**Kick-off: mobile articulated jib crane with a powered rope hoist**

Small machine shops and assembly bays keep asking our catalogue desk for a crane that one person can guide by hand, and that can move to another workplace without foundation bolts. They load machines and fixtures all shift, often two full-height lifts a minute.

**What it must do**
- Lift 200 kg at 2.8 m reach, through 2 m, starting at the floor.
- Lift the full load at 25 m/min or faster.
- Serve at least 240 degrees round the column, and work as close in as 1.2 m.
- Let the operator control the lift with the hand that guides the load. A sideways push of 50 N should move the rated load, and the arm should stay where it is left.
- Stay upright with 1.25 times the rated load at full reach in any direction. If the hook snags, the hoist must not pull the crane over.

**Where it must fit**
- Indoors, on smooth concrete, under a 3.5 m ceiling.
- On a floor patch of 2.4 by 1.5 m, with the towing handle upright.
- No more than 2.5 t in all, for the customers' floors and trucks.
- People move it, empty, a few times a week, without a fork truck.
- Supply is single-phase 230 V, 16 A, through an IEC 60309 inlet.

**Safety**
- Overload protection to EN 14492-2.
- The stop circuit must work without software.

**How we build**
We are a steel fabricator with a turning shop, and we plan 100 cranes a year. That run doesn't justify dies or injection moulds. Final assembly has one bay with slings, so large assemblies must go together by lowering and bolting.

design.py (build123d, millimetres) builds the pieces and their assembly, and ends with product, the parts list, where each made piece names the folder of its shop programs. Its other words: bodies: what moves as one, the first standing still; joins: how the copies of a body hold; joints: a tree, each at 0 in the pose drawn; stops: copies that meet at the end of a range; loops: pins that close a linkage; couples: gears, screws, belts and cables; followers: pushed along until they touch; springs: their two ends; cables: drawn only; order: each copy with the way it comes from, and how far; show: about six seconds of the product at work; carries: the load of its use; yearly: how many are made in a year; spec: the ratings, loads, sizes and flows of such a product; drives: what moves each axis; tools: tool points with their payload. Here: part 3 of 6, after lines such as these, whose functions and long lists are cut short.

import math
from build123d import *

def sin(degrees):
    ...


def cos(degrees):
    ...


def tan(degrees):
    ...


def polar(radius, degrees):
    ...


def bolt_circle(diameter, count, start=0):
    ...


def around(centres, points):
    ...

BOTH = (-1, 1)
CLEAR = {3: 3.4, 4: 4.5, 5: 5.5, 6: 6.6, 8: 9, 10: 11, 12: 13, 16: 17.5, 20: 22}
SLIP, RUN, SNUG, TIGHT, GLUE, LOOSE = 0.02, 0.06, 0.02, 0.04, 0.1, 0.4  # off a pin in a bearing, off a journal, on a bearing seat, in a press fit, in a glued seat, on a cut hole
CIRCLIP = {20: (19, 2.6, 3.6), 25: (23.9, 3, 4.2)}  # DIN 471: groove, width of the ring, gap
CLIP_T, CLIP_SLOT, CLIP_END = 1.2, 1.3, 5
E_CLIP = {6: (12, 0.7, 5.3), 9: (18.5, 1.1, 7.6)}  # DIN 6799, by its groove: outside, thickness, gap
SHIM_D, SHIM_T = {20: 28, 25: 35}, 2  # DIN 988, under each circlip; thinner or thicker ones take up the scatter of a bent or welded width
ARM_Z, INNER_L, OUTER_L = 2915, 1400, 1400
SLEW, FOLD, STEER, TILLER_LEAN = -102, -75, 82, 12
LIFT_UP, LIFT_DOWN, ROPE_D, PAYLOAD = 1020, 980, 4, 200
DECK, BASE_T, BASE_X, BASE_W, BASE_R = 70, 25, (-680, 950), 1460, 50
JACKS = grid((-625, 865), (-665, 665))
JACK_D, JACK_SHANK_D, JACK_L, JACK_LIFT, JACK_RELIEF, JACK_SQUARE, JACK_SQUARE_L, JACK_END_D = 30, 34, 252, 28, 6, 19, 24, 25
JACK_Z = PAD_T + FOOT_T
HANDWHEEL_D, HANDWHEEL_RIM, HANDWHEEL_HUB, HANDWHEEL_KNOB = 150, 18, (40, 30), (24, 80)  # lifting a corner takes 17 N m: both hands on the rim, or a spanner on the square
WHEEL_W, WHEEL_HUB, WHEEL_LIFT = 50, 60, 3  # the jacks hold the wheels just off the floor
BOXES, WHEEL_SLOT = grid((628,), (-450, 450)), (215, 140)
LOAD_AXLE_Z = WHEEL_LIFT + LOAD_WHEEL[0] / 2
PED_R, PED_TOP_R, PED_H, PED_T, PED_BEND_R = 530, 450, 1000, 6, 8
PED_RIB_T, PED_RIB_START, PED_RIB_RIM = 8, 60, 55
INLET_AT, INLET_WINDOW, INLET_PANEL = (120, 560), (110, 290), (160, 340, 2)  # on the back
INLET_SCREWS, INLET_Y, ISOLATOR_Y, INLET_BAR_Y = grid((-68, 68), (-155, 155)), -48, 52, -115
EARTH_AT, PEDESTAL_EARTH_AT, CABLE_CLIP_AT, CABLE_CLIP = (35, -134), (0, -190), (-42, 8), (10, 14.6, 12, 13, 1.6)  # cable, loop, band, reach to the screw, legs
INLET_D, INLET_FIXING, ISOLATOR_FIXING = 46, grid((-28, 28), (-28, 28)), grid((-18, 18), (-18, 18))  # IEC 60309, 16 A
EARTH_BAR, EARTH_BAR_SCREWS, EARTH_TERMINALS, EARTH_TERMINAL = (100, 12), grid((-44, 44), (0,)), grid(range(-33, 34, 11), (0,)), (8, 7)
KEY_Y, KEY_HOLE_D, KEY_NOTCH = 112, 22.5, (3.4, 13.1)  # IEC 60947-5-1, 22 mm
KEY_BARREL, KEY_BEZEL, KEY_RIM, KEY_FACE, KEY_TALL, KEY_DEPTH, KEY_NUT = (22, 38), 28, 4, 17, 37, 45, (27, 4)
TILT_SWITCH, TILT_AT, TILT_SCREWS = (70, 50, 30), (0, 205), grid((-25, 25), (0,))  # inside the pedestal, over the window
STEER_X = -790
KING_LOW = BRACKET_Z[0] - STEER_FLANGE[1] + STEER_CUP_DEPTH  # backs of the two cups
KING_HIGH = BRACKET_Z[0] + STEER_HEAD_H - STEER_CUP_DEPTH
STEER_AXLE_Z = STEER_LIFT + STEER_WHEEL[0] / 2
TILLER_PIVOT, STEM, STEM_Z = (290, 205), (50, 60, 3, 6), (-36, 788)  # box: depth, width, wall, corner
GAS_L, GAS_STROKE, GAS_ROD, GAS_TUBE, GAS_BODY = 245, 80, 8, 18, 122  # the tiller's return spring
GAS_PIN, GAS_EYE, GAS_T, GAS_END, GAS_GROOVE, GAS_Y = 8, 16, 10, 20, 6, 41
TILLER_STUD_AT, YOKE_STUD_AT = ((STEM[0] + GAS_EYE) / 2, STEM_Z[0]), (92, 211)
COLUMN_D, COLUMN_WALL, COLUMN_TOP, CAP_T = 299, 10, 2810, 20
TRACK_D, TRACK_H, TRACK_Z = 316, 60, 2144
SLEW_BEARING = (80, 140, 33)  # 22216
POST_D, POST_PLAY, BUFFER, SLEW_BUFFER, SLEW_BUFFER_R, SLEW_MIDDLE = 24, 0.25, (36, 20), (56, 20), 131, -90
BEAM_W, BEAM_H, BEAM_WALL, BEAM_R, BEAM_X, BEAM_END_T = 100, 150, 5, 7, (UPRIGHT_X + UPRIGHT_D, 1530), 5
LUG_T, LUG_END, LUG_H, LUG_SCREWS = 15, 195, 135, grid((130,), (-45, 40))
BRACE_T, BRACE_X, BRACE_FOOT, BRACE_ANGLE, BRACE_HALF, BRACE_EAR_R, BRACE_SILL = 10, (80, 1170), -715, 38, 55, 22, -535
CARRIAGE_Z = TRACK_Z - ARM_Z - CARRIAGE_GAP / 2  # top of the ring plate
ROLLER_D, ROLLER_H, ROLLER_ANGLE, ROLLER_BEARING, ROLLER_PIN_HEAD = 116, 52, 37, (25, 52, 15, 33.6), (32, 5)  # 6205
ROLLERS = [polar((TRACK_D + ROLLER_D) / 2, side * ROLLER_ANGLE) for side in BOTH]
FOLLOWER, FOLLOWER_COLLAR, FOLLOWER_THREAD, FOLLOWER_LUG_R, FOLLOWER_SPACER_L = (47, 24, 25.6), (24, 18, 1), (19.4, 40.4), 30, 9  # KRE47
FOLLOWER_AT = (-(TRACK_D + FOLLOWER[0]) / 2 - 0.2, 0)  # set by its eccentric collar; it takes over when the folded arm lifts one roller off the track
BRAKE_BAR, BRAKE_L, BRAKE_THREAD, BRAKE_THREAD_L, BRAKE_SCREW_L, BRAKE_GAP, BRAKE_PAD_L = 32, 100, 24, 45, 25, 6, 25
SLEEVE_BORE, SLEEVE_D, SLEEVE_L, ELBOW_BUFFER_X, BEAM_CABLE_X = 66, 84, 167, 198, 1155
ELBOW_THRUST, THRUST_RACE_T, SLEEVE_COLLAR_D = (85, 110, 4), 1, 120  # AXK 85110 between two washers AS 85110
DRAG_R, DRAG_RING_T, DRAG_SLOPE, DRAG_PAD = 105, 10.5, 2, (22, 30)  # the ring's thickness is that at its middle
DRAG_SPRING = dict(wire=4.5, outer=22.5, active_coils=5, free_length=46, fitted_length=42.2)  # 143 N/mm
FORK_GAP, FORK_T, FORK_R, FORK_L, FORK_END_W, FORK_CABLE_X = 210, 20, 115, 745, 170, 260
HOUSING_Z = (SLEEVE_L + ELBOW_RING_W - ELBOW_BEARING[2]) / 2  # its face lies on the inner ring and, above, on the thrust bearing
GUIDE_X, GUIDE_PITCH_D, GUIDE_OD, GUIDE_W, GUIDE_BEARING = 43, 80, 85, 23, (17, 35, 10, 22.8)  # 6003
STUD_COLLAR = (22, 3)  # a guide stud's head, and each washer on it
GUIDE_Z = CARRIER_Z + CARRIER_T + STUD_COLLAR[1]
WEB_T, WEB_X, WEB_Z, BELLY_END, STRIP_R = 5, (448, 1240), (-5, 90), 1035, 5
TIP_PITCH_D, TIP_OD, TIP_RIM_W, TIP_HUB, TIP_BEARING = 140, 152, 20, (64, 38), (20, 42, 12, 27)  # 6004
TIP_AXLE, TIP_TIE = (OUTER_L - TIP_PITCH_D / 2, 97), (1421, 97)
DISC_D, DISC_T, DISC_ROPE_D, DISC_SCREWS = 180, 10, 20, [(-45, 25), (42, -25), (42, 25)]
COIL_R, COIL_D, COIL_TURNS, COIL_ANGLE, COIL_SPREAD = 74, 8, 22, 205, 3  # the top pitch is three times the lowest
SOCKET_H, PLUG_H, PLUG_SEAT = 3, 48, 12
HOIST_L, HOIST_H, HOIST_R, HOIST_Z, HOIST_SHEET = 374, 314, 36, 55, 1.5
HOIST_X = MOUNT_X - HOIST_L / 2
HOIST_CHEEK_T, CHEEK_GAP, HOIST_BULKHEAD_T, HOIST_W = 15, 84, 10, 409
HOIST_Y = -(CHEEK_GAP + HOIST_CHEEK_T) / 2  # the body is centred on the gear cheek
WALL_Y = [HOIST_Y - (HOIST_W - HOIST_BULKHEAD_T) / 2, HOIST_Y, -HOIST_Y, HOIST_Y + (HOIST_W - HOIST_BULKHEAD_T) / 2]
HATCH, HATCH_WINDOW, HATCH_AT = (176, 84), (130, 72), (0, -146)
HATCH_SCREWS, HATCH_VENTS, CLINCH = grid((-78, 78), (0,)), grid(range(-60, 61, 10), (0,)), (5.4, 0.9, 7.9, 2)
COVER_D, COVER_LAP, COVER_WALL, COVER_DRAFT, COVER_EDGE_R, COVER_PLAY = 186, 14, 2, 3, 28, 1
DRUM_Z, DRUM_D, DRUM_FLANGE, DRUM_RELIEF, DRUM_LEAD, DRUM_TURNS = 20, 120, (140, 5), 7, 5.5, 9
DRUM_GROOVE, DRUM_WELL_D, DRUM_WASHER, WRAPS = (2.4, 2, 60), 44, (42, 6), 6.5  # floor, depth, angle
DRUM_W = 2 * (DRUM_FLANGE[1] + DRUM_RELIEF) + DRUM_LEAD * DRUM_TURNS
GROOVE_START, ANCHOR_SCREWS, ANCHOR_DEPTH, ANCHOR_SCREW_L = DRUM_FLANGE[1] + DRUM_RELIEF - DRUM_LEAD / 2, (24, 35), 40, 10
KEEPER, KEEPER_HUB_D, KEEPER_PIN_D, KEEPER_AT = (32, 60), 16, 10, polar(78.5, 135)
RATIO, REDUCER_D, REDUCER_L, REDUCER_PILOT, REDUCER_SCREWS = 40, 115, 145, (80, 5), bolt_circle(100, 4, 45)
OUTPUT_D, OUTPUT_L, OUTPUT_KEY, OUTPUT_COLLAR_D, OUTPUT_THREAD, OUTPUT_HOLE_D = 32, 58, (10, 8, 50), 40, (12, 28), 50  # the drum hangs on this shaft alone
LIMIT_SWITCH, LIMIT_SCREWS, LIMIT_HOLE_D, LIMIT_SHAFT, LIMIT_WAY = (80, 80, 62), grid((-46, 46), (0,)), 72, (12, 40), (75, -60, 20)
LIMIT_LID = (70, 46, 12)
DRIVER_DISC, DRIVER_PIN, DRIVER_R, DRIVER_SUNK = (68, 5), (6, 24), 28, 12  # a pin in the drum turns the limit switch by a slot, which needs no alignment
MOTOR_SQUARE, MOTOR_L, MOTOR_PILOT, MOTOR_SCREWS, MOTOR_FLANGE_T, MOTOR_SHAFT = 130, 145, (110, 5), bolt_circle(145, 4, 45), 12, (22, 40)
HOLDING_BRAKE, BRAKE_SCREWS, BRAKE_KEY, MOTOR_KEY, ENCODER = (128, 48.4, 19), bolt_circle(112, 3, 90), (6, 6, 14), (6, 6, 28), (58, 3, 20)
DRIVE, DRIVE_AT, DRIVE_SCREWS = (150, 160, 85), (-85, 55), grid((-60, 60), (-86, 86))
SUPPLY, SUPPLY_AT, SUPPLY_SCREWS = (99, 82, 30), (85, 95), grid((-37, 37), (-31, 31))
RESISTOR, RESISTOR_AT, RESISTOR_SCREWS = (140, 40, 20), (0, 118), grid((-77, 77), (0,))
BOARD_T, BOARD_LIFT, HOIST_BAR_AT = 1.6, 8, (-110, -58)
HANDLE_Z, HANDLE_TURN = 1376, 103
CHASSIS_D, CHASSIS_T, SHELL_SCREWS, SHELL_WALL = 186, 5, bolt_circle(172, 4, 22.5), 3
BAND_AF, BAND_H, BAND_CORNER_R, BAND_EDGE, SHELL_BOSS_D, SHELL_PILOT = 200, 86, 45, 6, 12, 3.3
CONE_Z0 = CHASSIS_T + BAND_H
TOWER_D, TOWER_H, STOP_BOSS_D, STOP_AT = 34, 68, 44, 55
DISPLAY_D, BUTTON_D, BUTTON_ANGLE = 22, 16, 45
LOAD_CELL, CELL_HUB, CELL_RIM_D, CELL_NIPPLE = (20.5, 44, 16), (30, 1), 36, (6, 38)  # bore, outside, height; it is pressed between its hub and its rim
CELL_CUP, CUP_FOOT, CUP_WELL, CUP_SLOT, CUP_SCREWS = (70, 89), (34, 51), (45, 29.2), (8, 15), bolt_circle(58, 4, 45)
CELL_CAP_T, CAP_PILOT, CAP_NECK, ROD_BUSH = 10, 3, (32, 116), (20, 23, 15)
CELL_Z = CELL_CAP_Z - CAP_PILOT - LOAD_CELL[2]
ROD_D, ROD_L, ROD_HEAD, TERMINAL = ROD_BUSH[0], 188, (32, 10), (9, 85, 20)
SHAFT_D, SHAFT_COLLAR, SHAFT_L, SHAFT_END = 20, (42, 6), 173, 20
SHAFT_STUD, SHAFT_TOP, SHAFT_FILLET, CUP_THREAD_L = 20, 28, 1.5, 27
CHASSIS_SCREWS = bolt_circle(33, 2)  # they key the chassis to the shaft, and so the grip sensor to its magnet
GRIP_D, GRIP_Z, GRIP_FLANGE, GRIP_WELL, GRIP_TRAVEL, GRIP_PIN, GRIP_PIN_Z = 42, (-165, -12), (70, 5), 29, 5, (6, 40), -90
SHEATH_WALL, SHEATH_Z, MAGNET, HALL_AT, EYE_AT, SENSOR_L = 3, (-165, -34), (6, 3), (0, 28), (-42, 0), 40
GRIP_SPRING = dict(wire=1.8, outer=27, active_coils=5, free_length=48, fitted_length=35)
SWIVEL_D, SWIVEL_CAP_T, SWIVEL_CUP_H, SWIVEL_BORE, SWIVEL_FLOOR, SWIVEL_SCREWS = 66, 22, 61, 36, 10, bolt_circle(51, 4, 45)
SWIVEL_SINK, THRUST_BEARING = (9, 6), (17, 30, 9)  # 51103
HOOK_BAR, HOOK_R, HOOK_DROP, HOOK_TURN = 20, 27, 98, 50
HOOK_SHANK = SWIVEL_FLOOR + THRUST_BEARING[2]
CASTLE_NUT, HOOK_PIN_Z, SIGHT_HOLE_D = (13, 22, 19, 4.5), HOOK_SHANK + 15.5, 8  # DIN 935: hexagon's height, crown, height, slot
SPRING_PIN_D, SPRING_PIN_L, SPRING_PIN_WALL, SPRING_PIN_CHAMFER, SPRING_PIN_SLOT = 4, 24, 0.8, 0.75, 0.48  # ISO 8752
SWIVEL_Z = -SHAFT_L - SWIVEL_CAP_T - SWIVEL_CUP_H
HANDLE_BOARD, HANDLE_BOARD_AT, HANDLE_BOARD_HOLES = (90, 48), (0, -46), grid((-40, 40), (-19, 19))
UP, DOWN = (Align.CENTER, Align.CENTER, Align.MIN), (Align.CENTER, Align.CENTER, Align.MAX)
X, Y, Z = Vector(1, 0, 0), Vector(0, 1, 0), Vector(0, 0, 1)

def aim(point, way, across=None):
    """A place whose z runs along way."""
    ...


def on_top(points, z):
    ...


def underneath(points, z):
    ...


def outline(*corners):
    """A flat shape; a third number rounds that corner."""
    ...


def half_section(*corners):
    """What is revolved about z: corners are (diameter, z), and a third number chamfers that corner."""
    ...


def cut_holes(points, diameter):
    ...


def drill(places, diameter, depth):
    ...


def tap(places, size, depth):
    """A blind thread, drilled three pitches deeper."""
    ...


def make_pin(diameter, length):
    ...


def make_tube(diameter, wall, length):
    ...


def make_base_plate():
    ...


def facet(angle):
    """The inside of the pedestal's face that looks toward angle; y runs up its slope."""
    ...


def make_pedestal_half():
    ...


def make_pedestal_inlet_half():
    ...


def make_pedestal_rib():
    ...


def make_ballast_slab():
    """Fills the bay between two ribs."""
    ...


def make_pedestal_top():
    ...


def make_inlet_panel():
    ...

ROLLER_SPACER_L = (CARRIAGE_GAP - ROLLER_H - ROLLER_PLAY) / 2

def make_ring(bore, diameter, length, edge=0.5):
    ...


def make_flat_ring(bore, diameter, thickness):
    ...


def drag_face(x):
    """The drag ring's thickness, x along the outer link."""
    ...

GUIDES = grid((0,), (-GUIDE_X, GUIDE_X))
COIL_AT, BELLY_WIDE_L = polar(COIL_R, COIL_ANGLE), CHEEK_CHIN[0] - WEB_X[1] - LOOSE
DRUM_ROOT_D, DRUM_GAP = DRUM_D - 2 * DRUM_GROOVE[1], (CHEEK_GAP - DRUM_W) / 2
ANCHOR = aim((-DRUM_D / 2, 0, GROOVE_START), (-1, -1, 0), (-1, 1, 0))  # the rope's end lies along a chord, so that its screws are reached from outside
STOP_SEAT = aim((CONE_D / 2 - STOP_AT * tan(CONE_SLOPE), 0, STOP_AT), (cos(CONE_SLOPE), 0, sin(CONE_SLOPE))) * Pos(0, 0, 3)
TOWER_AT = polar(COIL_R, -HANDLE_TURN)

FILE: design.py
def make_anchor_rod():
    """The load cell lies on its head, and the handle on the cell: a cell that breaks lets nothing fall."""
    (head, thick), journal = ROD_HEAD, ROD_D - 2 * SLIP
    with BuildPart() as rod:
        revolve(half_section((0, -thick), (head, -thick, 1), (head, 0, 0.5), (journal, 0), (journal, ROD_L, 1), (0, ROD_L)), Axis.Z)
        tap([Pos(0, 0, ROD_L)], 10, TERMINAL[2])
        drill([aim((ROD_D / 2, 0, ROD_L - 34), X)], 6, ROD_D)  # for a tommy bar
    return rod.part


def make_cell_cup_blank():
    (diameter, high), (foot, tall), (well, deep) = CELL_CUP, CUP_FOOT, CUP_WELL
    with BuildPart() as blank:
        revolve(half_section((0, 0), (foot, 0, 0.5), (foot, tall), (diameter, tall, 2), (diameter, high, 0.5), (well, high, 0.5), (well, high - deep), (0, high - deep)), Axis.Z)
        tap(underneath([(0, 0)], 0), SHAFT_STUD, CUP_THREAD_L)
    return blank.part


def make_cell_cup():
    """It is tightened on the load shaft with 60 N m, so that its foot and the shaft's collar carry the hand's side force. The slot keys the load cell by its lead's nipple."""
    (diameter, high), (foot, tall) = CELL_CUP, CUP_FOOT
    with BuildPart() as cup:
        add(make_cell_cup_blank())
        tap(on_top(CUP_SCREWS, high), 6, 13)
        drill([aim((foot / 2, 0, tall - 6), X)], 8, foot)  # for a tommy bar
        with Locations((0, 0, high)):
            Box(CUP_SLOT[0], diameter, CUP_SLOT[1], align=(Align.CENTER, Align.MAX, Align.MAX), mode=Mode.SUBTRACT)
    return cup.part


def make_cell_cap():
    """Its two bushes guide the anchor rod, and lead side force and bending past the load cell."""
    (neck, high), pilot, seat = CAP_NECK, CUP_WELL[0] - 0.1, ROD_BUSH[1]
    with BuildPart() as cap:
        revolve(half_section((seat, -CAP_PILOT, 0.5), (pilot, -CAP_PILOT, 0.5), (pilot, 0), (CELL_CUP[0], 0, 0.5), (CELL_CUP[0], CELL_CAP_T, 1), (neck, CELL_CAP_T), (neck, high, 1), (seat, high, 0.5)), Axis.Z)
        drill(on_top(CUP_SCREWS, CELL_CAP_T), CLEAR[6], CELL_CAP_T)
    return cap.part


def make_load_shaft():
    (collar, thick), journal, top = SHAFT_COLLAR, SHAFT_D - 0.2, SHAFT_TOP
    with BuildPart() as shaft:
        revolve(half_section((0, -SHAFT_L - SHAFT_END), (16, -SHAFT_L - SHAFT_END, 1.5), (16, -SHAFT_L - 4), (13, -SHAFT_L - 4), (13, -SHAFT_L), (journal, -SHAFT_L, 0.5), (journal, -thick),
                             (collar, -thick), (collar, 0, 0.5), (SHAFT_STUD, 0), (SHAFT_STUD, top, 1.5), (0, top)), Axis.Z)
        fillet(shaft.edges().filter_by(GeomType.CIRCLE).filter_by_position(Axis.Z, -thick, -thick).sort_by(SortBy.RADIUS)[0], SHAFT_FILLET)
        drill([aim((SHAFT_D / 2, 0, GRIP_PIN_Z), X)], GRIP_PIN[0], SHAFT_D)
        drill(on_top(CHASSIS_SCREWS, 0), 4, thick)
    return shaft.part


GRIP_WELLS = (-SHAFT_L + GRIP_SPRING["fitted_length"], -SHAFT_COLLAR[1] - GRIP_SPRING["fitted_length"])
GRIP_SLOT = (GRIP_PIN[0] + 2 * GRIP_TRAVEL, GRIP_PIN[0] + 0.2)


def make_grip():
    (low, high), (flange, thick) = GRIP_Z, GRIP_FLANGE
    with BuildPart() as grip:
        revolve(half_section((GRIP_WELL, low, 0.5), (GRIP_D, low, 1), (GRIP_D, high - thick), (flange, high - thick), (flange, high, 0.5), (GRIP_WELL, high, 0.5),
                             (GRIP_WELL, GRIP_WELLS[1]), (SHAFT_D, GRIP_WELLS[1], 0.5), (SHAFT_D, GRIP_WELLS[0], 0.5), (GRIP_WELL, GRIP_WELLS[0])), Axis.Z)
        with BuildSketch(Plane.YZ):
            with Locations((0, GRIP_PIN_Z)):
                SlotOverall(*GRIP_SLOT, rotation=90)
        extrude(amount=GRIP_D, both=True, mode=Mode.SUBTRACT)
        drill(on_top([HALL_AT], high), MAGNET[0] + GLUE, MAGNET[1])
    return grip.part


def make_sheath():
    return make_tube(GRIP_D + 2 * SHEATH_WALL, SHEATH_WALL - GLUE / 2, SHEATH_Z[1] - SHEATH_Z[0])


def make_swivel_cap():
    with BuildPart() as cap:
        revolve(half_section((16, -2), (SWIVEL_BORE - 0.1, -2, 0.5), (SWIVEL_BORE - 0.1, 0), (SWIVEL_D, 0, 0.5), (SWIVEL_D, SWIVEL_CAP_T, 2), (16, SWIVEL_CAP_T)), Axis.Z)
        drill(on_top(SWIVEL_SCREWS, SWIVEL_CAP_T), CLEAR[5], SWIVEL_CAP_T)
        drill(on_top(SWIVEL_SCREWS, SWIVEL_CAP_T), *SWIVEL_SINK)
        drill([aim((SWIVEL_D / 2, 0, SWIVEL_CAP_T / 2), X)], 8, SWIVEL_D / 2)
    return cap.part


def make_swivel_cup():
    shank, seat = THRUST_BEARING[0] + 0.25, THRUST_BEARING[1] + 0.1
    with BuildPart() as cup:
        revolve(half_section((shank, 0, 0.5), (SWIVEL_D, 0, 9), (SWIVEL_D, SWIVEL_CUP_H, 0.5), (SWIVEL_BORE, SWIVEL_CUP_H, 0.5), (SWIVEL_BORE, SWIVEL_FLOOR + 3),
                             (seat, SWIVEL_FLOOR + 3), (seat, SWIVEL_FLOOR), (shank, SWIVEL_FLOOR)), Axis.Z)
        tap(on_top(SWIVEL_SCREWS, SWIVEL_CUP_H), 5, 12)
        drill([aim((SWIVEL_D / 2, 0, HOOK_PIN_Z), X)], SIGHT_HOLE_D, SWIVEL_D)  # the hook's pin is driven and inspected through it
    return cup.part


# ======== Standard parts

CAP_HEAD = {3: (5.5, 2.5), 4: (7, 3), 5: (8.5, 4), 6: (10, 5), 8: (13, 6), 10: (16, 8), 12: (18, 10), 16: (24, 14), 20: (30, 17)}  # head, key
BUTTON_HEAD = {4: (7.6, 2.2, 2.5), 5: (9.5, 2.75, 3), 6: (10.5, 3.3, 4), 10: (17.5, 5.5, 6)}
HEXAGON_HEAD = {10: (16, 6.4)}  # ISO 4017: flats, height
NUTS = {4: (7, 3.2, 5), 5: (8, 4.7, 6.2), 6: (10, 5.2, 7), 10: (16, 8.4, 11.4), 12: (18, 10.8, 14.4), 16: (24, 14.8, 19.6), 20: (30, 18, 24)}  # flats, height, with its nylon ring
WASHERS = {8: (8.4, 16, 1.6), 12: (13, 24, 2.5), 20: (21, 37, 3)}


def hexagon(flats, z=0):
    with BuildSketch(Plane.XY.offset(z)) as shape:
        RegularPolygon(flats / 2, 6, major_radius=False)
    return shape.sketch


def make_screw(size, length, head, top, key):
    with BuildPart() as screw:
        revolve(half_section((0, -length), (size, -length, min(0.12 * size, 0.6)), *head, (0, top)), Axis.Z)
        extrude(hexagon(key, top), -0.5 * (top or size), mode=Mode.SUBTRACT)
    return screw.part


def make_cap_screw(size, length):
    head, key = CAP_HEAD[size]
    return make_screw(size, length, [(size, 0), (head, 0), (head, size, size / 10)], size, key)


def make_hexagon_screw(size, length):
    """Threaded up to its head."""
    flats, high = HEXAGON_HEAD[size]
    with BuildPart() as screw:
        revolve(half_section((0, -length), (size, -length, 0.6), (size, 0), (0, 0)), Axis.Z)
        extrude(hexagon(flats), high)
    return screw.part


def make_button_screw(size, length):
    head, high, key = BUTTON_HEAD[size]
    return make_screw(size, length, [(size, 0), (head, 0), (head, 0.15 * high), (0.82 * head, 0.65 * high), (0.5 * head, high)], high, key)


def make_countersunk_screw(size, length):
    return make_screw(size, length, [(size, -0.62 * size), (2.24 * size, 0)], 0, BUTTON_HEAD[size][2])


def make_set_screw(size, length):
    return make_screw(size, length, [(size, 0)], 0, size / 2)


def make_tapping_screw(length):
    with BuildPart() as screw:
        revolve(half_section((0, -length), (0.8, -length), (4.2, 3.4 - length), (4.2, 0), (8, 0), (8, 2), (5.2, 3.5), (0, 3.5)), Axis.Z)
        with Locations((0, 0, 3.5)):
            Box(4, 0.9, 2, align=DOWN, mode=Mode.SUBTRACT)
            Box(0.9, 4, 2, align=DOWN, mode=Mode.SUBTRACT)
    return screw.part


def make_nut(size, flats, high, ring=0):
    with BuildPart() as nut:
        extrude(hexagon(flats), high)
        if ring:
            Cylinder(0.47 * flats, ring, align=UP)
        Hole(size / 2)
    return nut.part


def make_lock_nut(size):
    return make_nut(size, *NUTS[size])


def make_thin_nut(size):
    return make_nut(size, NUTS[size][0], size / 2)


def make_castle_nut():
    high, crown, top, slot = CASTLE_NUT
    with BuildPart() as nut:
        extrude(hexagon(NUTS[16][0]), high)
        Cylinder(crown / 2, top, align=UP)
        Hole(16 / 2)
        with Locations((0, 0, high)):
            with PolarLocations(crown / 2, 6):
                Box(crown / 2, slot, top, align=UP, mode=Mode.SUBTRACT)
    return nut.part


def make_spring_pin_pin():
    with BuildPart() as pin:
        with Locations((0, 0, -SPRING_PIN_L / 2)):
            Cylinder(SPRING_PIN_D / 2, SPRING_PIN_L)
            chamfer(pin.edges().filter_by(GeomType.CIRCLE), SPRING_PIN_CHAMFER, 0.5 * SPRING_PIN_WALL)
            Cylinder(SPRING_PIN_D / 2 - SPRING_PIN_WALL, SPRING_PIN_L, mode=Mode.SUBTRACT)
        with Locations((0, -SPRING_PIN_D / 2, -SPRING_PIN_L / 2)):
            Box(SPRING_PIN_SLOT, SPRING_PIN_D, SPRING_PIN_L, mode=Mode.SUBTRACT)
    return pin.part


def make_shim(shaft):
    return make_tube(SHIM_D[shaft], (SHIM_D[shaft] - shaft - 0.1) / 2, SHIM_T)


def make_washer(size):
    bore, diameter, thick = WASHERS[size]
    return make_tube(diameter, (diameter - bore) / 2, thick)


def make_circlip(diameter):
    groove, back, gap = CIRCLIP[diameter]
    with BuildPart() as ring:
        Cylinder(groove / 2 + back, CLIP_T, align=UP)
        Hole(groove / 2)
        Box(gap, diameter, CLIP_T, align=(Align.CENTER, Align.MAX, Align.MIN), mode=Mode.SUBTRACT)
    return ring.part


def make_e_clip(groove):
    diameter, thick, gap = E_CLIP[groove]
    with BuildPart() as clip:
        Cylinder(diameter / 2, thick, align=UP)
        Hole(groove / 2)
        Box(gap, diameter, thick, align=(Align.CENTER, Align.MAX, Align.MIN), mode=Mode.SUBTRACT)
    return clip.part

def make_clinch_nut():
    shank, deep, body, high = CLINCH
    with BuildPart() as nut:
        revolve(half_section((4, -deep), (shank, -deep), (shank, 0), (body, 0), (body, high), (4, high)), Axis.Z)
    return nut.part


def make_key(width, height, length):
    with BuildPart() as key:
        with BuildSketch():
            SlotOverall(length, width)
        extrude(amount=height)
    return key.part


def make_inner_ring(bearing):
    bore, _, wide, shoulder = bearing
    return make_tube(shoulder, (shoulder - bore) / 2, wide)


def make_outer_ring(bearing):
    """With its balls and seals."""
    _, diameter, wide, shoulder = bearing
    with BuildPart() as ring:
        revolve(half_section((diameter, 0, 0.3), (diameter, wide, 0.3), (diameter - 6, wide), (diameter - 6, wide - 0.5), (shoulder + 0.1, wide - 0.5), (shoulder + 0.1, 0.5), (diameter - 6, 0.5), (diameter - 6, 0)), Axis.Z)
    return ring.part


RACE_ANGLE, ROLLER_TAPER = 15, 2


def raceway(bearing, z):
    """The diameter of a taper bearing's outer raceway, z from the cup's back."""
    bore, diameter, _, _, cup, roller, _ = bearing
    return (bore + diameter) / 2 + 1.1 * roller + (2 * z - cup - roller / 3) * tan(RACE_ANGLE)


def make_taper_cup(bearing):
    diameter, cup = bearing[1], bearing[4]
    with BuildPart() as ring:
        revolve(half_section((raceway(bearing, 0), 0), (diameter, 0, 1), (diameter, cup), (raceway(bearing, cup), cup)), Axis.Z)
    return ring.part


def make_taper_cone(bearing):
    """The inner ring with its rollers."""
    bore, _, wide, cone, cup, roller, count = bearing
    middle, length = wide / 2, 0.62 * cone
    centre = raceway(bearing, middle) / 2 - roller / 2 / cos(RACE_ANGLE) - 0.04
    def track(z):
        return 2 * centre - roller + 0.6 + 2 * (z - middle) * tan(RACE_ANGLE - 2 * ROLLER_TAPER)
    rib = middle + length / 2 + 0.8
    with BuildPart() as ring:
        revolve(half_section((bore, wide - cone), (track(wide - cone), wide - cone), (track(rib), rib), (track(rib) + 0.7 * roller, rib), (track(rib) + 0.7 * roller, wide), (bore, wide, 1)), Axis.Z)
        with Locations(*[Rot(0, 0, 360 * k / count) * Pos(centre, 0, middle) * Rot(0, RACE_ANGLE - ROLLER_TAPER, 0) for k in range(count)]):
            Cone(roller / 2 - length / 2 * tan(ROLLER_TAPER), roller / 2 + length / 2 * tan(ROLLER_TAPER), length)
    return ring.part


SPHERE_R, BARREL, BARREL_LEAN = 63.5, (14, 11), 8


def make_spherical_outer_ring():
    _, diameter, wide = SLEW_BEARING
    with BuildPart() as ring:
        Cylinder(diameter / 2, wide, align=UP)
        with Locations((0, 0, wide / 2)):
            Sphere(SPHERE_R, mode=Mode.SUBTRACT)
    return ring.part


def make_spherical_inner_ring():
    """With its two rows of rollers."""
    (bore, _, wide), (roller, length) = SLEW_BEARING, BARREL
    centre = math.sqrt(SPHERE_R**2 - (length / 2) ** 2) - roller / 2 - 0.03
    track = 2 * centre - roller + 1
    with BuildPart() as ring:
        revolve(half_section((bore, 0, 1), (track - 5, 0), (track, wide / 2), (track - 5, wide), (bore, wide, 1)), Axis.Z)
        with Locations(*[Pos(0, 0, wide / 2) * Rot(0, 0, 20 * k + 5 * row) * Rot(0, row * BARREL_LEAN, 0) * Pos(centre, 0, 0) for k in range(18) for row in BOTH]):
            Cylinder(roller / 2, length)
    return ring.part


THRUST_BALL, THRUST_TRACK_R, THRUST_WASHER_T = 4.75, sum(THRUST_BEARING[:2]) / 4, 2.1


def make_thrust_housing_washer():
    """With its ring of balls."""
    bore, diameter, high = THRUST_BEARING
    with BuildPart() as washer:
        add(make_tube(diameter, (diameter - bore - 1) / 2, high / 2 - 1))
        with Locations((0, 0, high / 2)):
            Torus(THRUST_TRACK_R, THRUST_BALL / 2)
    return washer.part


def make_thrust_shaft_washer():
    bore, diameter, _ = THRUST_BEARING
    return make_tube(diameter - 0.2, (diameter - 0.2 - bore) / 2, THRUST_WASHER_T)


def make_needle_thrust_cage():
    bore, diameter, needle = ELBOW_THRUST
    with BuildPart() as cage:
        add(make_flat_ring(bore, diameter, THRUST_RACE_T))
        with Locations((0, 0, THRUST_RACE_T)):
            add(make_flat_ring(bore + 5, diameter - 5, needle))
        with Locations((0, 0, THRUST_RACE_T + needle / 4)):
            add(make_flat_ring(bore, diameter, needle / 2))
    return cage.part


def gas_eye(x, way):
    """A flat eye at x, its neck pointing along way."""
    with BuildPart() as eye:
        Cylinder(GAS_EYE / 2, GAS_T)
        with Locations((way * (GAS_END - 3) / 2, 0, 0)):
            Box(GAS_END - 3, 0.8 * GAS_EYE, GAS_T)
        with Locations(aim((way * GAS_END, 0, 0), X * way)):
            Cylinder(0.45 * GAS_EYE, 3, align=DOWN)
        Hole((GAS_PIN + 0.1) / 2)
    return Pos(x, 0, 0) * eye.part


def make_gas_tube():
    with BuildPart() as tube:
        with Locations(aim((GAS_END + GAS_BODY, 0, 0), X)):
            Cylinder(GAS_TUBE / 2, GAS_BODY, align=DOWN)
        fillet(tube.edges().filter_by(GeomType.CIRCLE), 2)
        drill([aim((GAS_END + GAS_BODY, 0, 0), X)], GAS_ROD + 0.2, GAS_BODY - 6)
        add(gas_eye(0, 1))
    return tube.part


def make_gas_rod():
    with BuildPart() as rod:
        with Locations(aim((GAS_L - GAS_END, 0, 0), X)):
            Cylinder(GAS_ROD / 2, GAS_L - 2 * GAS_END - GAS_ROD - GAS_STROKE, align=DOWN)
        add(gas_eye(GAS_L, -1))
    return rod.part


def make_follower_stud():
    """Its flange lies on z = 0, and its eccentric collar on the z axis."""
    (_, wide, high), (collar, long, throw), (start, end) = FOLLOWER, FOLLOWER_COLLAR, FOLLOWER_THREAD
    rim = (high - wide) / 2
    with BuildPart() as stud:
        with Locations((0, throw, 0)):
            add(make_screw(20, end, [(20, 0), (37, 0), (37, rim), (30, rim), (30, high - rim), (37, high - rim), (37, high)], high, 10))
        Cylinder((collar - SLIP) / 2, long, align=DOWN)
    return stud.part


def make_follower_ring():
    """With its needles."""
    return make_ring(30.04, FOLLOWER[0], FOLLOWER[1] - 0.1, 1)


def make_lip_seal(shaft, diameter, wide):
    """DIN 3760 A, with its air side on z = 0."""
    with BuildPart() as seal:
        revolve(half_section((diameter, 0, 0.7), (diameter, wide), (diameter - 5, wide), (diameter - 5, 0.3 * wide), (shaft + 7, 0.3 * wide), (shaft + 7, 0.95 * wide), (shaft + 4, 0.95 * wide),
                             (shaft, 0.75 * wide), (shaft, 0.7 * wide), (shaft + 4, 0.3 * wide), (shaft + 4, 0)), Axis.Z)
    return seal.part


def make_wheel(wheel):
    diameter, _, seat = wheel
    rim, side = 0.89 * diameter, (WHEEL_HUB - WHEEL_W) / 2
    with BuildPart() as body:
        half = [(seat, 0.5), (seat + 10, 0.5), (seat + 10, WHEEL_HUB / 2 - 4), (rim - 14, WHEEL_HUB / 2 - 4), (rim - 14, side), (diameter, side, 3)]
        revolve(half_section(*half, *[(d, WHEEL_HUB - z, *edge) for d, z, *edge in half[::-1]]), Axis.Z)
    return body.part


def make_wheel_bearings(wheel):
    _, bore, seat = wheel
    with BuildPart() as bearings:
        half = [(bore, 0), (bore + 7, 0), (bore + 7, 0.5), (seat - 0.04, 0.5), (seat - 0.04, 15), (bore + 5, 15)]
        revolve(half_section(*half, *[(d, WHEEL_HUB - z) for d, z in half[::-1]]), Axis.Z)
    return bearings.part


def make_handwheel():
    (hub, high), ring, (knob, tall) = HANDWHEEL_HUB, (HANDWHEEL_D - HANDWHEEL_RIM) / 2, HANDWHEEL_KNOB
    with BuildPart() as wheel:
        Cylinder(hub / 2, high, align=UP)
        with Locations((0, 0, high - 8)):
            Torus(ring, HANDWHEEL_RIM / 2)
            with PolarLocations(ring / 2, 3):
                Box(ring, 13, 8)
        with Locations((ring, 0, high - 8)):
            Cylinder(7, 20, align=UP)
        with Locations((ring, 0, high + 4)):
            Cone(knob / 2 - 2, knob / 2, tall - 4, align=UP)
        fillet(wheel.edges().group_by(Axis.Z)[-1], 6)
        Box(JACK_SQUARE + 0.1, JACK_SQUARE + 0.1, JACK_SQUARE_L + 0.5, align=UP, mode=Mode.SUBTRACT)
        Hole(CLEAR[6] / 2)
    return wheel.part


def make_stem_plug():
    depth, width, wall, corner = STEM
    with BuildPart() as plug:
        with BuildSketch():
            RectangleRounded(depth, width - 1, corner)
        extrude(amount=4)
        with BuildSketch():
            RectangleRounded(depth - 2 * (wall - TIGHT), width - 2 * (wall - TIGHT), corner - wall + TIGHT)
        extrude(amount=-10)
    return plug.part


def make_buffer_rubber(diameter, length):
    return make_tube(diameter, (diameter - POST_D - GLUE) / 2, length)


def make_cable_clip():
    """The cable runs along y, and the screw stands at +x."""
    bore, loop, band, reach, legs = CABLE_CLIP
    with BuildPart() as clip:
        Box(reach + band / 2, band, legs, align=(Align.MIN, Align.CENTER, Align.MIN))
        with Locations(aim((0, 0, loop / 2), Y)):
            Cylinder(loop / 2 - 0.05, band)
            Hole(bore / 2)
        drill([Pos(reach, 0, legs)], 5.3, legs)
    return clip.part


def make_grease_nipple():
    with BuildPart() as nipple:
        revolve(half_section((0, -5.5), (6, -5.5), (6, 3), (4.5, 5), (4.5, 6), (6.5, 8), (4, 10.5), (0, 10.5)), Axis.Z)
        extrude(hexagon(7), 3)
    return nipple.part


def make_gland():
    with BuildPart() as gland:
        extrude(hexagon(19), 3.5)
        revolve(half_section((0, -8), (16, -8), (16, 5.5), (21, 5.5, 1), (21, 25, 4), (0, 25)), Axis.Z)
        Hole(5)
    return gland.part


# ======== Bought units

def make_inlet():
    with BuildPart() as inlet:
        with BuildSketch():
            RectangleRounded(70, 70, 6)
            cut_holes(INLET_FIXING, CLEAR[4])
        extrude(amount=5)
        revolve(half_section((0, -28), (INLET_D - 2, -28), (INLET_D - 2, 5), (52, 5), (48, 46), (44, 46), (44, 9), (0, 9)), Axis.Z)
        with Locations(*on_top(bolt_circle(25, 3, -90), 9)):
            Cylinder(2.5, 32, align=UP)
    return inlet.part


def make_isolator_body():
    with BuildPart() as body:
        Box(43, 43, 32, align=DOWN)
        drill(on_top(ISOLATOR_FIXING, 0), 4, 12)
    return body.part


def make_isolator_knob():
    with BuildPart() as knob:
        with BuildSketch():
            RectangleRounded(48, 48, 3)
            cut_holes(ISOLATOR_FIXING, CLEAR[4])
        extrude(amount=3)
        Cylinder(15, 9, align=UP)
        Box(9, 34, 24, align=UP)
    return knob.part


def make_key_switch():
    """With its key, which the supervisor keeps."""
    (barrel, long), face = KEY_BARREL, KEY_RIM + 1.5
    with BuildPart() as switch:
        revolve(half_section((0, -long), (barrel, -long, 1), (barrel, 0), (KEY_BEZEL, 0), (KEY_BEZEL, KEY_RIM, 1.5), (KEY_FACE, KEY_RIM), (KEY_FACE, face, 0.6), (0, face)), Axis.Z)
        Box(14, 10, KEY_DEPTH, align=DOWN)  # terminals
        with Locations((0, barrel / 2 + 0.5, 0)):
            Box(3, 2.4, 0.8 * INLET_PANEL[2], align=DOWN)  # the lug that sits in the hole's notch
        with BuildSketch(Plane.YZ):
            with Locations((0, KEY_RIM)):
                Rectangle(8, KEY_TALL / 2, align=(Align.CENTER, Align.MIN))
            with Locations((0, KEY_TALL - 10)):
                RectangleRounded(24, 20, 7)
            cut_holes([(0, KEY_TALL - 5)], 5)
        extrude(amount=1, both=True)
    return switch.part


def make_tilt_switch():
    length, width, high = TILT_SWITCH
    with BuildPart() as switch:
        Box(length, width, high - 6, align=UP)
        Box(0.8 * length, width / 3, high, align=UP)  # terminals
        drill(underneath(TILT_SCREWS, 0), 5, 13)
    return switch.part


def make_reducer_case():
    (pilot, high), flange = REDUCER_PILOT, REDUCER_L - 40
    with BuildPart() as case:
        Cylinder(REDUCER_D / 2, flange, align=UP)
        Cylinder(pilot / 2 - 0.02, high, align=DOWN)
        with BuildSketch(Plane.XY.offset(flange)):
            RectangleRounded(MOTOR_SQUARE, MOTOR_SQUARE, 8)
        extrude(amount=REDUCER_L - flange)
        revolve(half_section((0, -high), (OUTPUT_COLLAR_D + 0.04, -high), (OUTPUT_COLLAR_D + 0.04, 40), (96, 40), (96, 100), (46, 100), (46, REDUCER_L - 6), (MOTOR_PILOT[0] + 0.04, REDUCER_L - 6),
                             (MOTOR_PILOT[0] + 0.04, REDUCER_L), (0, REDUCER_L)), Axis.Z, mode=Mode.SUBTRACT)
        drill(underneath(REDUCER_SCREWS, 0), 10, 20)
        drill(on_top(MOTOR_SCREWS, REDUCER_L), 8, 20)
    return case.part


OUTPUT_SHOULDER = -HOIST_CHEEK_T - DRUM_GAP
OUTPUT_KEY_AT = aim((OUTPUT_D / 2 - 5, 0, OUTPUT_SHOULDER - OUTPUT_L / 2), X, Z)


def make_reducer_output():
    """The last planet carrier, with its keyed shaft."""
    end = OUTPUT_SHOULDER - OUTPUT_L
    with BuildPart() as output:
        revolve(half_section((0, end), (OUTPUT_D - SLIP, end, 1), (OUTPUT_D - SLIP, OUTPUT_SHOULDER), (OUTPUT_COLLAR_D, OUTPUT_SHOULDER), (OUTPUT_COLLAR_D, 40), (92, 40), (92, 70), (0, 70)), Axis.Z)
        add(OUTPUT_KEY_AT * make_key(*OUTPUT_KEY), mode=Mode.SUBTRACT)
        drill([aim((0, 0, end), -Z)], *OUTPUT_THREAD)
    return output.part


def make_reducer_input():
    """The first stage, with the keyed hub for the motor's shaft."""
    top = REDUCER_L - 8
    with BuildPart() as hub:
        revolve(half_section((0, 70.1), (70, 70.1), (70, 100), (45.96, 100), (45.96, top), (MOTOR_SHAFT[0], top), (MOTOR_SHAFT[0], REDUCER_L - MOTOR_SHAFT[1] - 1), (0, REDUCER_L - MOTOR_SHAFT[1] - 1)), Axis.Z)
        with Locations((0, 0, top)):
            Box(MOTOR_SHAFT[0] / 2 + 2.8, MOTOR_KEY[0], MOTOR_SHAFT[1] - 7, align=(Align.MIN, Align.CENTER, Align.MAX), mode=Mode.SUBTRACT)
    return hub.part


def make_motor_stator():
    """Its rear end shield is of cast iron: the brake's disc rubs on it."""
    with BuildPart() as stator:
        with BuildSketch():
            RectangleRounded(MOTOR_SQUARE, MOTOR_SQUARE, 8)
            cut_holes(MOTOR_SCREWS, CLEAR[8])
        extrude(amount=MOTOR_FLANGE_T)
        with BuildSketch() as body:
            Rectangle(MOTOR_SQUARE - 2, MOTOR_SQUARE - 2)
            chamfer(body.vertices(), 40)
        extrude(amount=MOTOR_L)
        Cylinder(MOTOR_PILOT[0] / 2, MOTOR_PILOT[1], align=DOWN)
        with Locations((MOTOR_SQUARE / 2 - 1, 0, MOTOR_L - 45)):
            Box(20, 36, 36, align=(Align.MIN, Align.CENTER, Align.CENTER))  # terminal box
        revolve(half_section((0, -MOTOR_PILOT[1]), (25.04, -MOTOR_PILOT[1]), (25.04, 25), (66, 25), (66, MOTOR_L - 25), (20.04, MOTOR_L - 25), (20.04, MOTOR_L), (0, MOTOR_L)), Axis.Z, mode=Mode.SUBTRACT)
        drill(on_top(BRAKE_SCREWS, MOTOR_L), 6, 14)
    return stator.part


BRAKE_KEY_AT, MOTOR_KEY_AT = aim((HOLDING_BRAKE[2] / 2 - 3.5, 0, MOTOR_L + 10), X, Z), aim((7.5, 0, -23), X, Z)


def make_motor_rotor():
    (shaft, length), tail = MOTOR_SHAFT, MOTOR_L + HOLDING_BRAKE[1] + 10
    with BuildPart() as rotor:
        revolve(half_section((0, -length), (shaft, -length, 1), (shaft, -MOTOR_PILOT[1]), (25, -MOTOR_PILOT[1]), (25, 25), (64, 25), (64, MOTOR_L - 25), (20, MOTOR_L - 25), (20, MOTOR_L),
                             (HOLDING_BRAKE[2] - SLIP, MOTOR_L), (HOLDING_BRAKE[2] - SLIP, tail, 1), (0, tail)), Axis.Z)
        add([BRAKE_KEY_AT * make_key(*BRAKE_KEY), MOTOR_KEY_AT * make_key(*MOTOR_KEY)], mode=Mode.SUBTRACT)
    return rotor.part


def make_brake_magnet():
    """Coil body and armature plate, on three spacer sleeves."""
    diameter, high, _ = HOLDING_BRAKE
    with BuildPart() as magnet:
        revolve(half_section((35, 9), (diameter, 9), (diameter, 16), (diameter - 2, 16), (diameter - 2, 16.2), (diameter, 16.2), (diameter, high, 1), (35, high)), Axis.Z)
        with Locations(*BRAKE_SCREWS):
            Cylinder(5, 9, align=UP)
        drill(on_top(BRAKE_SCREWS, high), 6.4, high)
    return magnet.part


def make_brake_disc():
    bore = HOLDING_BRAKE[2]
    with BuildPart() as disc:
        revolve(half_section((bore, 0), (100, 0), (100, 9), (34, 9), (34, 20), (bore, 20)), Axis.Z)
        Box(bore / 2 + 2.8, BRAKE_KEY[0], 20, align=(Align.MIN, Align.CENTER, Align.MIN), mode=Mode.SUBTRACT)
    return disc.part


def make_encoder():
    (diameter, flange, high), bore = ENCODER, HOLDING_BRAKE[2] + 0.1
    with BuildPart() as encoder:
        revolve(half_section((bore, 0), (HOLDING_BRAKE[0], 0), (HOLDING_BRAKE[0], flange), (diameter, flange), (diameter, high, 2), (0, high), (0, 12), (bore, 12)), Axis.Z)
        drill(on_top(BRAKE_SCREWS, flange), CLEAR[6], flange)
    return encoder.part


EAR_T = 3


def make_box_unit(size, screws):
    """An electrical unit on a foot with screw holes, with a terminal strip on top."""
    length, width, high = size
    with BuildPart() as unit:
        with BuildSketch():
            Rectangle(max(length, 2 * max(x for x, _ in screws) + 12), max(width, 2 * max(y for _, y in screws) + 12))
            cut_holes(screws, CLEAR[4])
        extrude(amount=EAR_T)
        Box(length, width, high - 6, align=UP)
        Box(0.8 * length, width / 3, high, align=UP)
    return unit.part


def make_earth_bar():
    """Each terminal has a captive toothed washer, and takes one ring lug."""
    with BuildPart() as bar:
        Box(*EARTH_BAR, EAR_T, align=UP)
        drill(on_top(EARTH_BAR_SCREWS, EAR_T), CLEAR[4], EAR_T)
        with Locations(*EARTH_TERMINALS):
            Cylinder(EARTH_TERMINAL[0] / 2, EARTH_TERMINAL[1], align=UP)
            with Locations((0, 0, EARTH_TERMINAL[1])):
                Box(1.2, EARTH_TERMINAL[0], 1.2, align=DOWN, mode=Mode.SUBTRACT)
    return bar.part


def make_servo_drive():
    length, width, high = DRIVE
    with BuildPart() as drive:
        add(make_box_unit(DRIVE, DRIVE_SCREWS))
        with Locations((0, 0, EAR_T + 2)):
            with GridLocations(10, 0, 14, 1):
                Box(6, width, 22, align=UP, mode=Mode.SUBTRACT)  # its heat sink
    return drive.part


def make_supply():
    length, width, high = SUPPLY
    with BuildPart() as supply:
        Box(length, width, high, align=UP)
        with Locations((length / 2, 0, high)):
            Box(30, 56, 30, mode=Mode.SUBTRACT)  # terminals
        drill(underneath(SUPPLY_SCREWS, 0), 3, 5)
    return supply.part


def make_limit_switch_case():
    """It holds the worm gear, the six cams and their contacts. The cam shaft stands across the worm, with the cams' setting screws at its lower end, under the lid."""
    shaft, deep = LIMIT_SHAFT
    with BuildPart() as case:
        add(make_box_unit(LIMIT_SWITCH, LIMIT_SCREWS))
        Cylinder((LIMIT_HOLE_D - LOOSE) / 2, EAR_T, align=DOWN)
        drill([aim((0, 0, -EAR_T), -Z)], shaft + 0.04, deep + EAR_T)
        drill([Pos(0, 0, deep + 0.1)], 2 * shaft + 0.4, shaft + 0.2)
    return case.part


def make_limit_switch_lid():
    """With its two captive screws."""
    length, width, high = LIMIT_LID
    with BuildPart() as lid:
        with BuildSketch():
            RectangleRounded(length, width, 5)
        extrude(amount=high)
        Box(length - 20, width - 4, high - 2, align=UP, mode=Mode.SUBTRACT)
        with GridLocations(length - 10, 0, 2, 1):
            Cylinder(3.5, high + 2.5, align=UP)
    return lid.part


def make_limit_switch_shaft():
    """With its worm and its slotted driver disc."""
    (shaft, deep), (disc, thick), pin = LIMIT_SHAFT, DRIVER_DISC, DRIVER_PIN[0]
    face = 1 - HOIST_CHEEK_T
    with BuildPart() as driver:
        revolve(half_section((0, face), (disc, face, 0.5), (disc, face + thick), (2 * shaft, face + thick), (2 * shaft, -EAR_T), (shaft, -EAR_T), (shaft, deep - shaft), (2 * shaft, deep - shaft),
                             (2 * shaft, deep), (0, deep)), Axis.Z)
        with Locations((DRIVER_R - pin, 0, face)):
            Box(disc / 2, pin + SLIP, thick, align=(Align.MIN, Align.CENTER, Align.MIN), mode=Mode.SUBTRACT)
    return driver.part


def make_barrel_sensor():
    return make_pin(12, SENSOR_L)


def make_load_cell():
    (bore, diameter, high), (hub, proud), (nipple, reach) = LOAD_CELL, CELL_HUB, CELL_NIPPLE
    with BuildPart() as cell:
        revolve(half_section((bore, 0, 0.5), (hub, 0), (hub, proud), (diameter, proud, 0.5), (diameter, high, 0.5), (CELL_RIM_D, high), (CELL_RIM_D, high - proud), (bore, high - proud)), Axis.Z)
        with Locations(aim((0, -reach, high / 2), Y)):
            Cylinder(nipple / 2, reach - CELL_RIM_D / 2, align=UP)
    return cell.part


def make_rope_terminal():
    diameter, length, stud = TERMINAL
    with BuildPart() as terminal:
        revolve(half_section((0, 4 - stud), (10, 4 - stud, 0.6), (10, 12), (diameter, 18), (diameter, length + 7, 1.5), (ROPE_D, length + 7), (ROPE_D, 40), (0, 40)), Axis.Z)
        extrude(hexagon(12, 10), 8)
    return terminal.part


def make_panel_body(thread, collar, high, depth):
    """A switch, socket or display for one round hole: its collar lies on z = 0."""
    with BuildPart() as body:
        revolve(half_section((0, -depth), (thread - 3, -depth), (thread - 3, -10), (thread, -10), (thread, 0), (collar, 0), (collar, high, 0.8), (0, high)), Axis.Z)
    return body.part


def make_stop_head():
    with BuildPart() as head:
        revolve(half_section((0, 5), (13, 5), (13, 13), (30, 13, 1), (30, 27), (0, 27)), Axis.Z)
        fillet(head.edges().group_by(Axis.Z)[-1], 7)
    return head.part


def make_coil_socket():
    with BuildPart() as socket:
        revolve(half_section((9, -10), (16, -10), (16, 0), (21, 0), (21, SOCKET_H), (16, SOCKET_H), (16, SOCKET_H + 9), (0, SOCKET_H + 9), (0, -4), (9, -4)), Axis.Z)
    return socket.part


def make_coil_plug():
    with BuildPart() as plug:
        revolve(half_section((16, 0), (22, 0, 1), (22, 14, 1), (18, 14), (18, 34), (13, PLUG_H), (COIL_D, PLUG_H), (COIL_D, PLUG_H - PLUG_SEAT), (0, PLUG_H - PLUG_SEAT), (0, 9.5), (16, 9.5)), Axis.Z)
    return plug.part


DISC_Z = WEB_Z[0] - DISC_T
COIL_LOW = HANDLE_Z + CONE_Z0 + TOWER_H + SOCKET_H + PLUG_H - PLUG_SEAT
COIL_H = ARM_Z + DISC_Z - SOCKET_H - PLUG_H + PLUG_SEAT - COIL_LOW


def make_coil():
    """It hangs round the rope, stretched at the top by its own weight."""
    lead, steps = PLUG_SEAT + 30, 8 * COIL_TURNS
    def turn(k):
        along = (k - 1) / (steps - 2)
        rise = (2 * along + (COIL_SPREAD - 1) * along**2) / (COIL_SPREAD + 1)
        return (*polar(COIL_R, 45 * k), lead + rise * (COIL_H - 2 * lead))
    low, high = [(COIL_R, 0, z) for z in (PLUG_SEAT + 1, COIL_H - PLUG_SEAT - 1)]
    with BuildPart() as coil:
        with BuildLine():
            Spline(low, *[turn(k) for k in range(1, steps)], high, tangents=(Z, Z), tangent_scalars=(0.5, 0.5))
        with BuildSketch(Plane(low)):
            Circle(COIL_D / 2)
        sweep(is_frenet=True)
        for end in coil.faces().filter_by(GeomType.PLANE):
            extrude(end, PLUG_SEAT + 1)
    return coil.part


def make_rope_wraps():
    """The turns that lie on the drum, and the tail in its anchor hole."""
    helix = Helix(DRUM_LEAD, DRUM_LEAD * WRAPS, DRUM_D / 2 + 0.05, center=(0, 0, GROOVE_START)).rotate(Axis.Z, 180 + 3).translate((0, 0, DRUM_LEAD * 3 / 360))
    with BuildPart() as wraps:
        with BuildSketch(Plane(helix @ 0, z_dir=helix % 0)):
            Circle(ROPE_D / 2 - 0.05)
        sweep(path=helix, is_frenet=True)
        with Locations(ANCHOR):
            Cylinder(ROPE_D / 2, ANCHOR_DEPTH, align=DOWN)
        with Locations((-DRUM_D / 2 - 0.3, -1, GROOVE_START)):
            Box(4.4, 7, 4.4)  # its turn into the hole
    return wraps.part


def make_hook():
    bowl = Vector(0, 0, -HOOK_DROP)
    def round_bowl(angle):
        return bowl + Vector(HOOK_R * cos(angle), 0, HOOK_R * sin(angle))
    with BuildPart() as hook:
        with BuildLine():
            Spline((0, 0, -10), round_bowl(35), tangents=((0, 0, -1), (sin(35), 0, -cos(35))))
            ThreePointArc(round_bowl(35), round_bowl(-90), round_bowl(180))
        with BuildSketch(Plane.XY.offset(-10)):
            Circle(HOOK_BAR / 2)
        sweep()
        with Locations(round_bowl(180)):
            Cone(HOOK_BAR / 2, 4, 30, align=UP)
        revolve(half_section((0, -12), (HOOK_BAR + 2, -12), (28, -5), (28, -0.5), (THRUST_BEARING[0] - SLIP, -0.5), (THRUST_BEARING[0] - SLIP, HOOK_SHANK - 0.5), (16, HOOK_SHANK - 0.5),
                             (16, HOOK_SHANK + 23, 1), (0, HOOK_SHANK + 23)), Axis.Z)
        drill([aim((HOOK_BAR / 2, 0, HOOK_PIN_Z), X)], SPRING_PIN_D, HOOK_BAR)
        tip = round_bowl(180) + Vector(2, 0, 26)
        extrude(Plane.XZ * outline((tip.X, tip.Z), (tip.X + 3, tip.Z), (-2, -20), (-6, -18)), 3, both=True)
    return hook.part


# ======== Where things stand

FLOOR = Location()
ARM = Pos(0, 0, ARM_Z) * Rot(0, 0, SLEW)
ELBOW = ARM * Pos(INNER_L, 0, 0)
LINK = ELBOW * Rot(0, 0, FOLD)
GUIDE = ELBOW * Rot(0, 0, FOLD / 2)
TIP = LINK * Pos(OUTER_L, 0, 0)
HANDLE = TIP * Pos(0, 0, HANDLE_Z - ARM_Z) * Rot(0, 0, COIL_ANGLE + HANDLE_TURN)
SWIVEL = HANDLE * Pos(0, 0, SWIVEL_Z) * Rot(0, 0, HOOK_TURN)
HOIST = ARM * Pos(HOIST_X, 0, HOIST_Z)
DRUM = HOIST * aim((0, -DRUM_W / 2, DRUM_Z), Y, Z)
REDUCER = HOIST * aim((0, -CHEEK_GAP / 2 - HOIST_CHEEK_T, DRUM_Z), -Y, Z)
MOTOR = REDUCER * Pos(0, 0, REDUCER_L)
YOKE = Pos(STEER_X, 0, 0) * Rot(0, 0, 180 + STEER)
TILLER = YOKE * Pos(TILLER_PIVOT[0], 0, TILLER_PIVOT[1]) * Rot(0, -TILLER_LEAN, 0)
INLET = Pos(0, 0, DECK) * Rot(0, 0, 180) * facet(-60).location * Pos(*INLET_AT, PED_T)
INLET_FACE = INLET * Pos(0, 0, INLET_PANEL[2])


def side(y, x=0, z=0):
    """For a plate that stands along x: its sketch's y is up, and it is thick from y toward -y."""
    return aim((x, y, z), -Y)


def pair(gap, thickness, x=0, z=0):
    return [side(-gap / 2, x, z), side(gap / 2 + thickness, x, z)]


def outward(half, x=0, z=0):
    return [aim((x, way * half, z), Y * way) for way in BOTH]


def panel(points, lift=0):
    """Places on the outer face of the electrics bulkhead."""
    return [HOIST * aim((x, WALL_Y[3] + HOIST_BULKHEAD_T / 2 + lift, z), Y) for x, z in points]


FLIP = Rot(180, 0, 0)
WALLS = [HOIST * side(y + thick / 2) for y, thick in zip(WALL_Y, (HOIST_BULKHEAD_T, HOIST_CHEEK_T, HOIST_CHEEK_T, HOIST_BULKHEAD_T))]
HOODS = [HOIST * Pos(0, HOIST_Y, 0) * turn for turn in (FLOOR, FLIP)]
COVERS = [HOIST * Pos(0, HOIST_Y, 0) * place for place in outward(HOIST_W / 2 - COVER_LAP)]
HOUSINGS = [LINK * turn * Pos(0, 0, HOUSING_Z) for turn in (FLOOR, FLIP)]
JACK_PLACES, BOX_PLACES = on_top(JACKS, JACK_Z), on_top(BOXES, DECK)
HANDWHEELS = [Pos(x, y, JACK_Z + JACK_L) * Rot(0, 0, 170) for x, y in JACKS if y < 0]
LOAD_AXLES = [Pos(x, y, LOAD_AXLE_Z) for x, y in BOXES]
LOAD_WHEELS = [axle * place for axle in LOAD_AXLES for place in outward(0)]
STEER_WHEELS = [YOKE * place for place in outward(LOOSE, 0, STEER_AXLE_Z)]
YOKE_PINS = [YOKE * Pos(0, 0, STEER_AXLE_Z), YOKE * Pos(TILLER_PIVOT[0], 0, TILLER_PIVOT[1])]
KING_BEARINGS = [YOKE * Pos(0, 0, KING_LOW) * FLIP, YOKE * Pos(0, 0, KING_HIGH)]
ROLLER_PLACES = [ARM * place for place in on_top(ROLLERS, CARRIAGE_Z + ROLLER_SPACER_L)]
ROLLER_BEARINGS = [place * Pos(0, 0, z) for place in ROLLER_PLACES for z in (0, ROLLER_H - ROLLER_BEARING[2])]
GUIDE_PLACES = [GUIDE * place for place in on_top(GUIDES, GUIDE_Z)]
GUIDE_BEARINGS = [place * Pos(0, 0, z) for place in GUIDE_PLACES for z in (0, GUIDE_W - GUIDE_BEARING[2])]
GUIDE_CAP_Z = GUIDE_Z + GUIDE_W + STUD_COLLAR[1]
TIP_SHEAVE = LINK * aim((TIP_AXLE[0], -TIP_HUB[1] / 2, TIP_AXLE[1]), Y)
TIP_BEARINGS = [TIP_SHEAVE * Pos(0, 0, z) for z in (0, TIP_HUB[1] - TIP_BEARING[2])]
BRAKE = ARM * aim((TRACK_D / 2 - TIGHT, 0, CARRIAGE_Z + BRAKE_BAR / 2), X)  # at the tip of its pad
ELBOW_ENDS = [ELBOW, ELBOW * FLIP]
LUG_FACES = [ARM * place for x, z in LUG_SCREWS for place in outward(BEAM_W / 2 + BRACE_T, x, z)]
SLEW_POST, ELBOW_POST = Pos(*polar(SLEW_BUFFER_R, SLEW_MIDDLE), COLUMN_TOP), ELBOW * Pos(-ELBOW_BUFFER_X, 0, 0)
BUFFERS = [ELBOW_POST * Pos(0, 0, -FORK_GAP / 2 - k * BUFFER[1]) for k in (0, 1)]
FOLLOWER_SEAT = ARM * Pos(*FOLLOWER_AT, CARRIAGE_Z)
FOLLOWER_AXIS = FOLLOWER_SEAT * Pos(0, FOLLOWER_COLLAR[2], 0)
EARTH_STUDS = [(INLET_FACE * Pos(*EARTH_AT), INLET_PANEL[2]), (INLET * Pos(*PEDESTAL_EARTH_AT), PED_T)]  # with the thickness of what each earths
KEY_PLACE, TILT_PLACE = INLET_FACE * Pos(0, KEY_Y), INLET * Pos(*TILT_AT, -PED_T) * FLIP
EARTH_BARS = [INLET * Pos(0, INLET_BAR_Y) * FLIP, *panel([HOIST_BAR_AT])]
HATCHES = [hood * Pos(*HATCH_AT, HOIST_H / 2) for hood in HOODS]
LOWER_FORK = LINK * Pos(0, 0, -FORK_GAP / 2)
DRAG = ELBOW * Pos(-DRAG_R, 0, drag_face(DRAG_PAD[0] / 2 - DRAG_R * cos(FOLD)) - FORK_GAP / 2)
DRAG_SPRING_TOP = DRAG_PAD[1] + DRAG_SPRING["fitted_length"]

GAS_EYES = [YOKE * side(GAS_Y, *YOKE_STUD_AT), TILLER * side(GAS_Y, *TILLER_STUD_AT) * FLIP]
GAS_STUDS, GAS_SPAN = [eye * Pos(0, 0, -GAS_T / 2) for eye in GAS_EYES], GAS_EYES[1].position - GAS_EYES[0].position
GAS = aim(GAS_EYES[0].position, Plane(GAS_EYES[1]).z_dir, GAS_SPAN.normalized())
CLIP_PLACE, RESISTOR_PLACE = INLET * Pos(*CABLE_CLIP_AT) * FLIP, HOIST * aim((RESISTOR_AT[0], CHEEK_GAP / 2 + HOIST_CHEEK_T, RESISTOR_AT[1]), Y)
LIMIT_PLACE = HOIST * aim((0, CHEEK_GAP / 2 + HOIST_CHEEK_T, DRUM_Z), Y)
LATCH = TILLER * Pos(0, 0, STEM_Z[0])
KEEPER_PLACE = HOIST * Pos(KEEPER_AT[0], 0, KEEPER_AT[1] + DRUM_Z)
SOCKETS = [TIP * Pos(*COIL_AT, DISC_Z) * FLIP, HANDLE * Pos(*TOWER_AT, CONE_Z0 + TOWER_H)]
STOP = HANDLE * Pos(0, 0, CONE_Z0) * STOP_SEAT
DISPLAY, *BUTTONS = [HANDLE * Rot(0, 0, angle) * aim((BAND_AF / 2, 0, CHASSIS_T + BAND_H / 2), X) for angle in (0, -BUTTON_ANGLE, BUTTON_ANGLE)]
BEHIND = Pos(0, 0, -SHELL_WALL) * FLIP
ROD_Z = CELL_Z
HANDLE_HOLES = around([HANDLE_BOARD_AT], HANDLE_BOARD_HOLES)
PLUMB_L, BRACE_OUT = 35, BEAM_W / 2 + BRACE_T

if __name__ == "__main__":
    def each(places, piece, frame=FLOOR, offset=FLOOR):
        return [piece.moved(frame * place * offset) for place in places]

    def turns(count, start=0):
        return [Rot(0, 0, start + 360 * k / count) for k in range(count)]

    def up(z):
        return Pos(0, 0, z)

    assembly = Compound(children=[
        # Base and pedestal
        up(DECK - BASE_T) * make_base_plate(),  # Base plate
        *each(turns(6), make_pedestal_rib(), offset=side(PED_RIB_T / 2, z=DECK)),  # Pedestal rib
        *each(turns(6, 30), make_ballast_slab(), up(DECK)),  # Ballast slab
        up(DECK + PED_H) * make_pedestal_top(),  # Pedestal top
        up(DECK) * make_pedestal_half(),  # Pedestal half
        up(DECK) * Rot(0, 0, 180) * make_pedestal_inlet_half(),  # Pedestal inlet half
        INLET * make_inlet_panel(),  # Inlet panel
        *each(on_top(INLET_SCREWS, 0), make_button_screw(6, 10), INLET_FACE),  # Panel screw
        INLET_FACE * Pos(0, INLET_Y) * make_inlet(),  # Mains inlet
        *each(on_top(INLET_FIXING, 5), make_cap_screw(4, 16), INLET_FACE * Pos(0, INLET_Y)),  # Inlet screw
        *each(underneath(INLET_FIXING, 0), make_lock_nut(4), INLET * Pos(0, INLET_Y)),  # Inlet nut
        INLET * Pos(0, ISOLATOR_Y) * make_isolator_body(),  # Isolator body
        INLET_FACE * Pos(0, ISOLATOR_Y) * make_isolator_knob(),  # Isolator knob
        *each(on_top(ISOLATOR_FIXING, 3), make_cap_screw(4, 12), INLET_FACE * Pos(0, ISOLATOR_Y)),  # Isolator screw
        *each([place for place, _ in EARTH_STUDS], make_button_screw(6, 16)),  # Earth stud
        *each([place * up(-thick) * FLIP for place, thick in EARTH_STUDS], make_lock_nut(6)),  # Earth nut
        *each(EARTH_BARS, make_earth_bar()),  # Earth bar
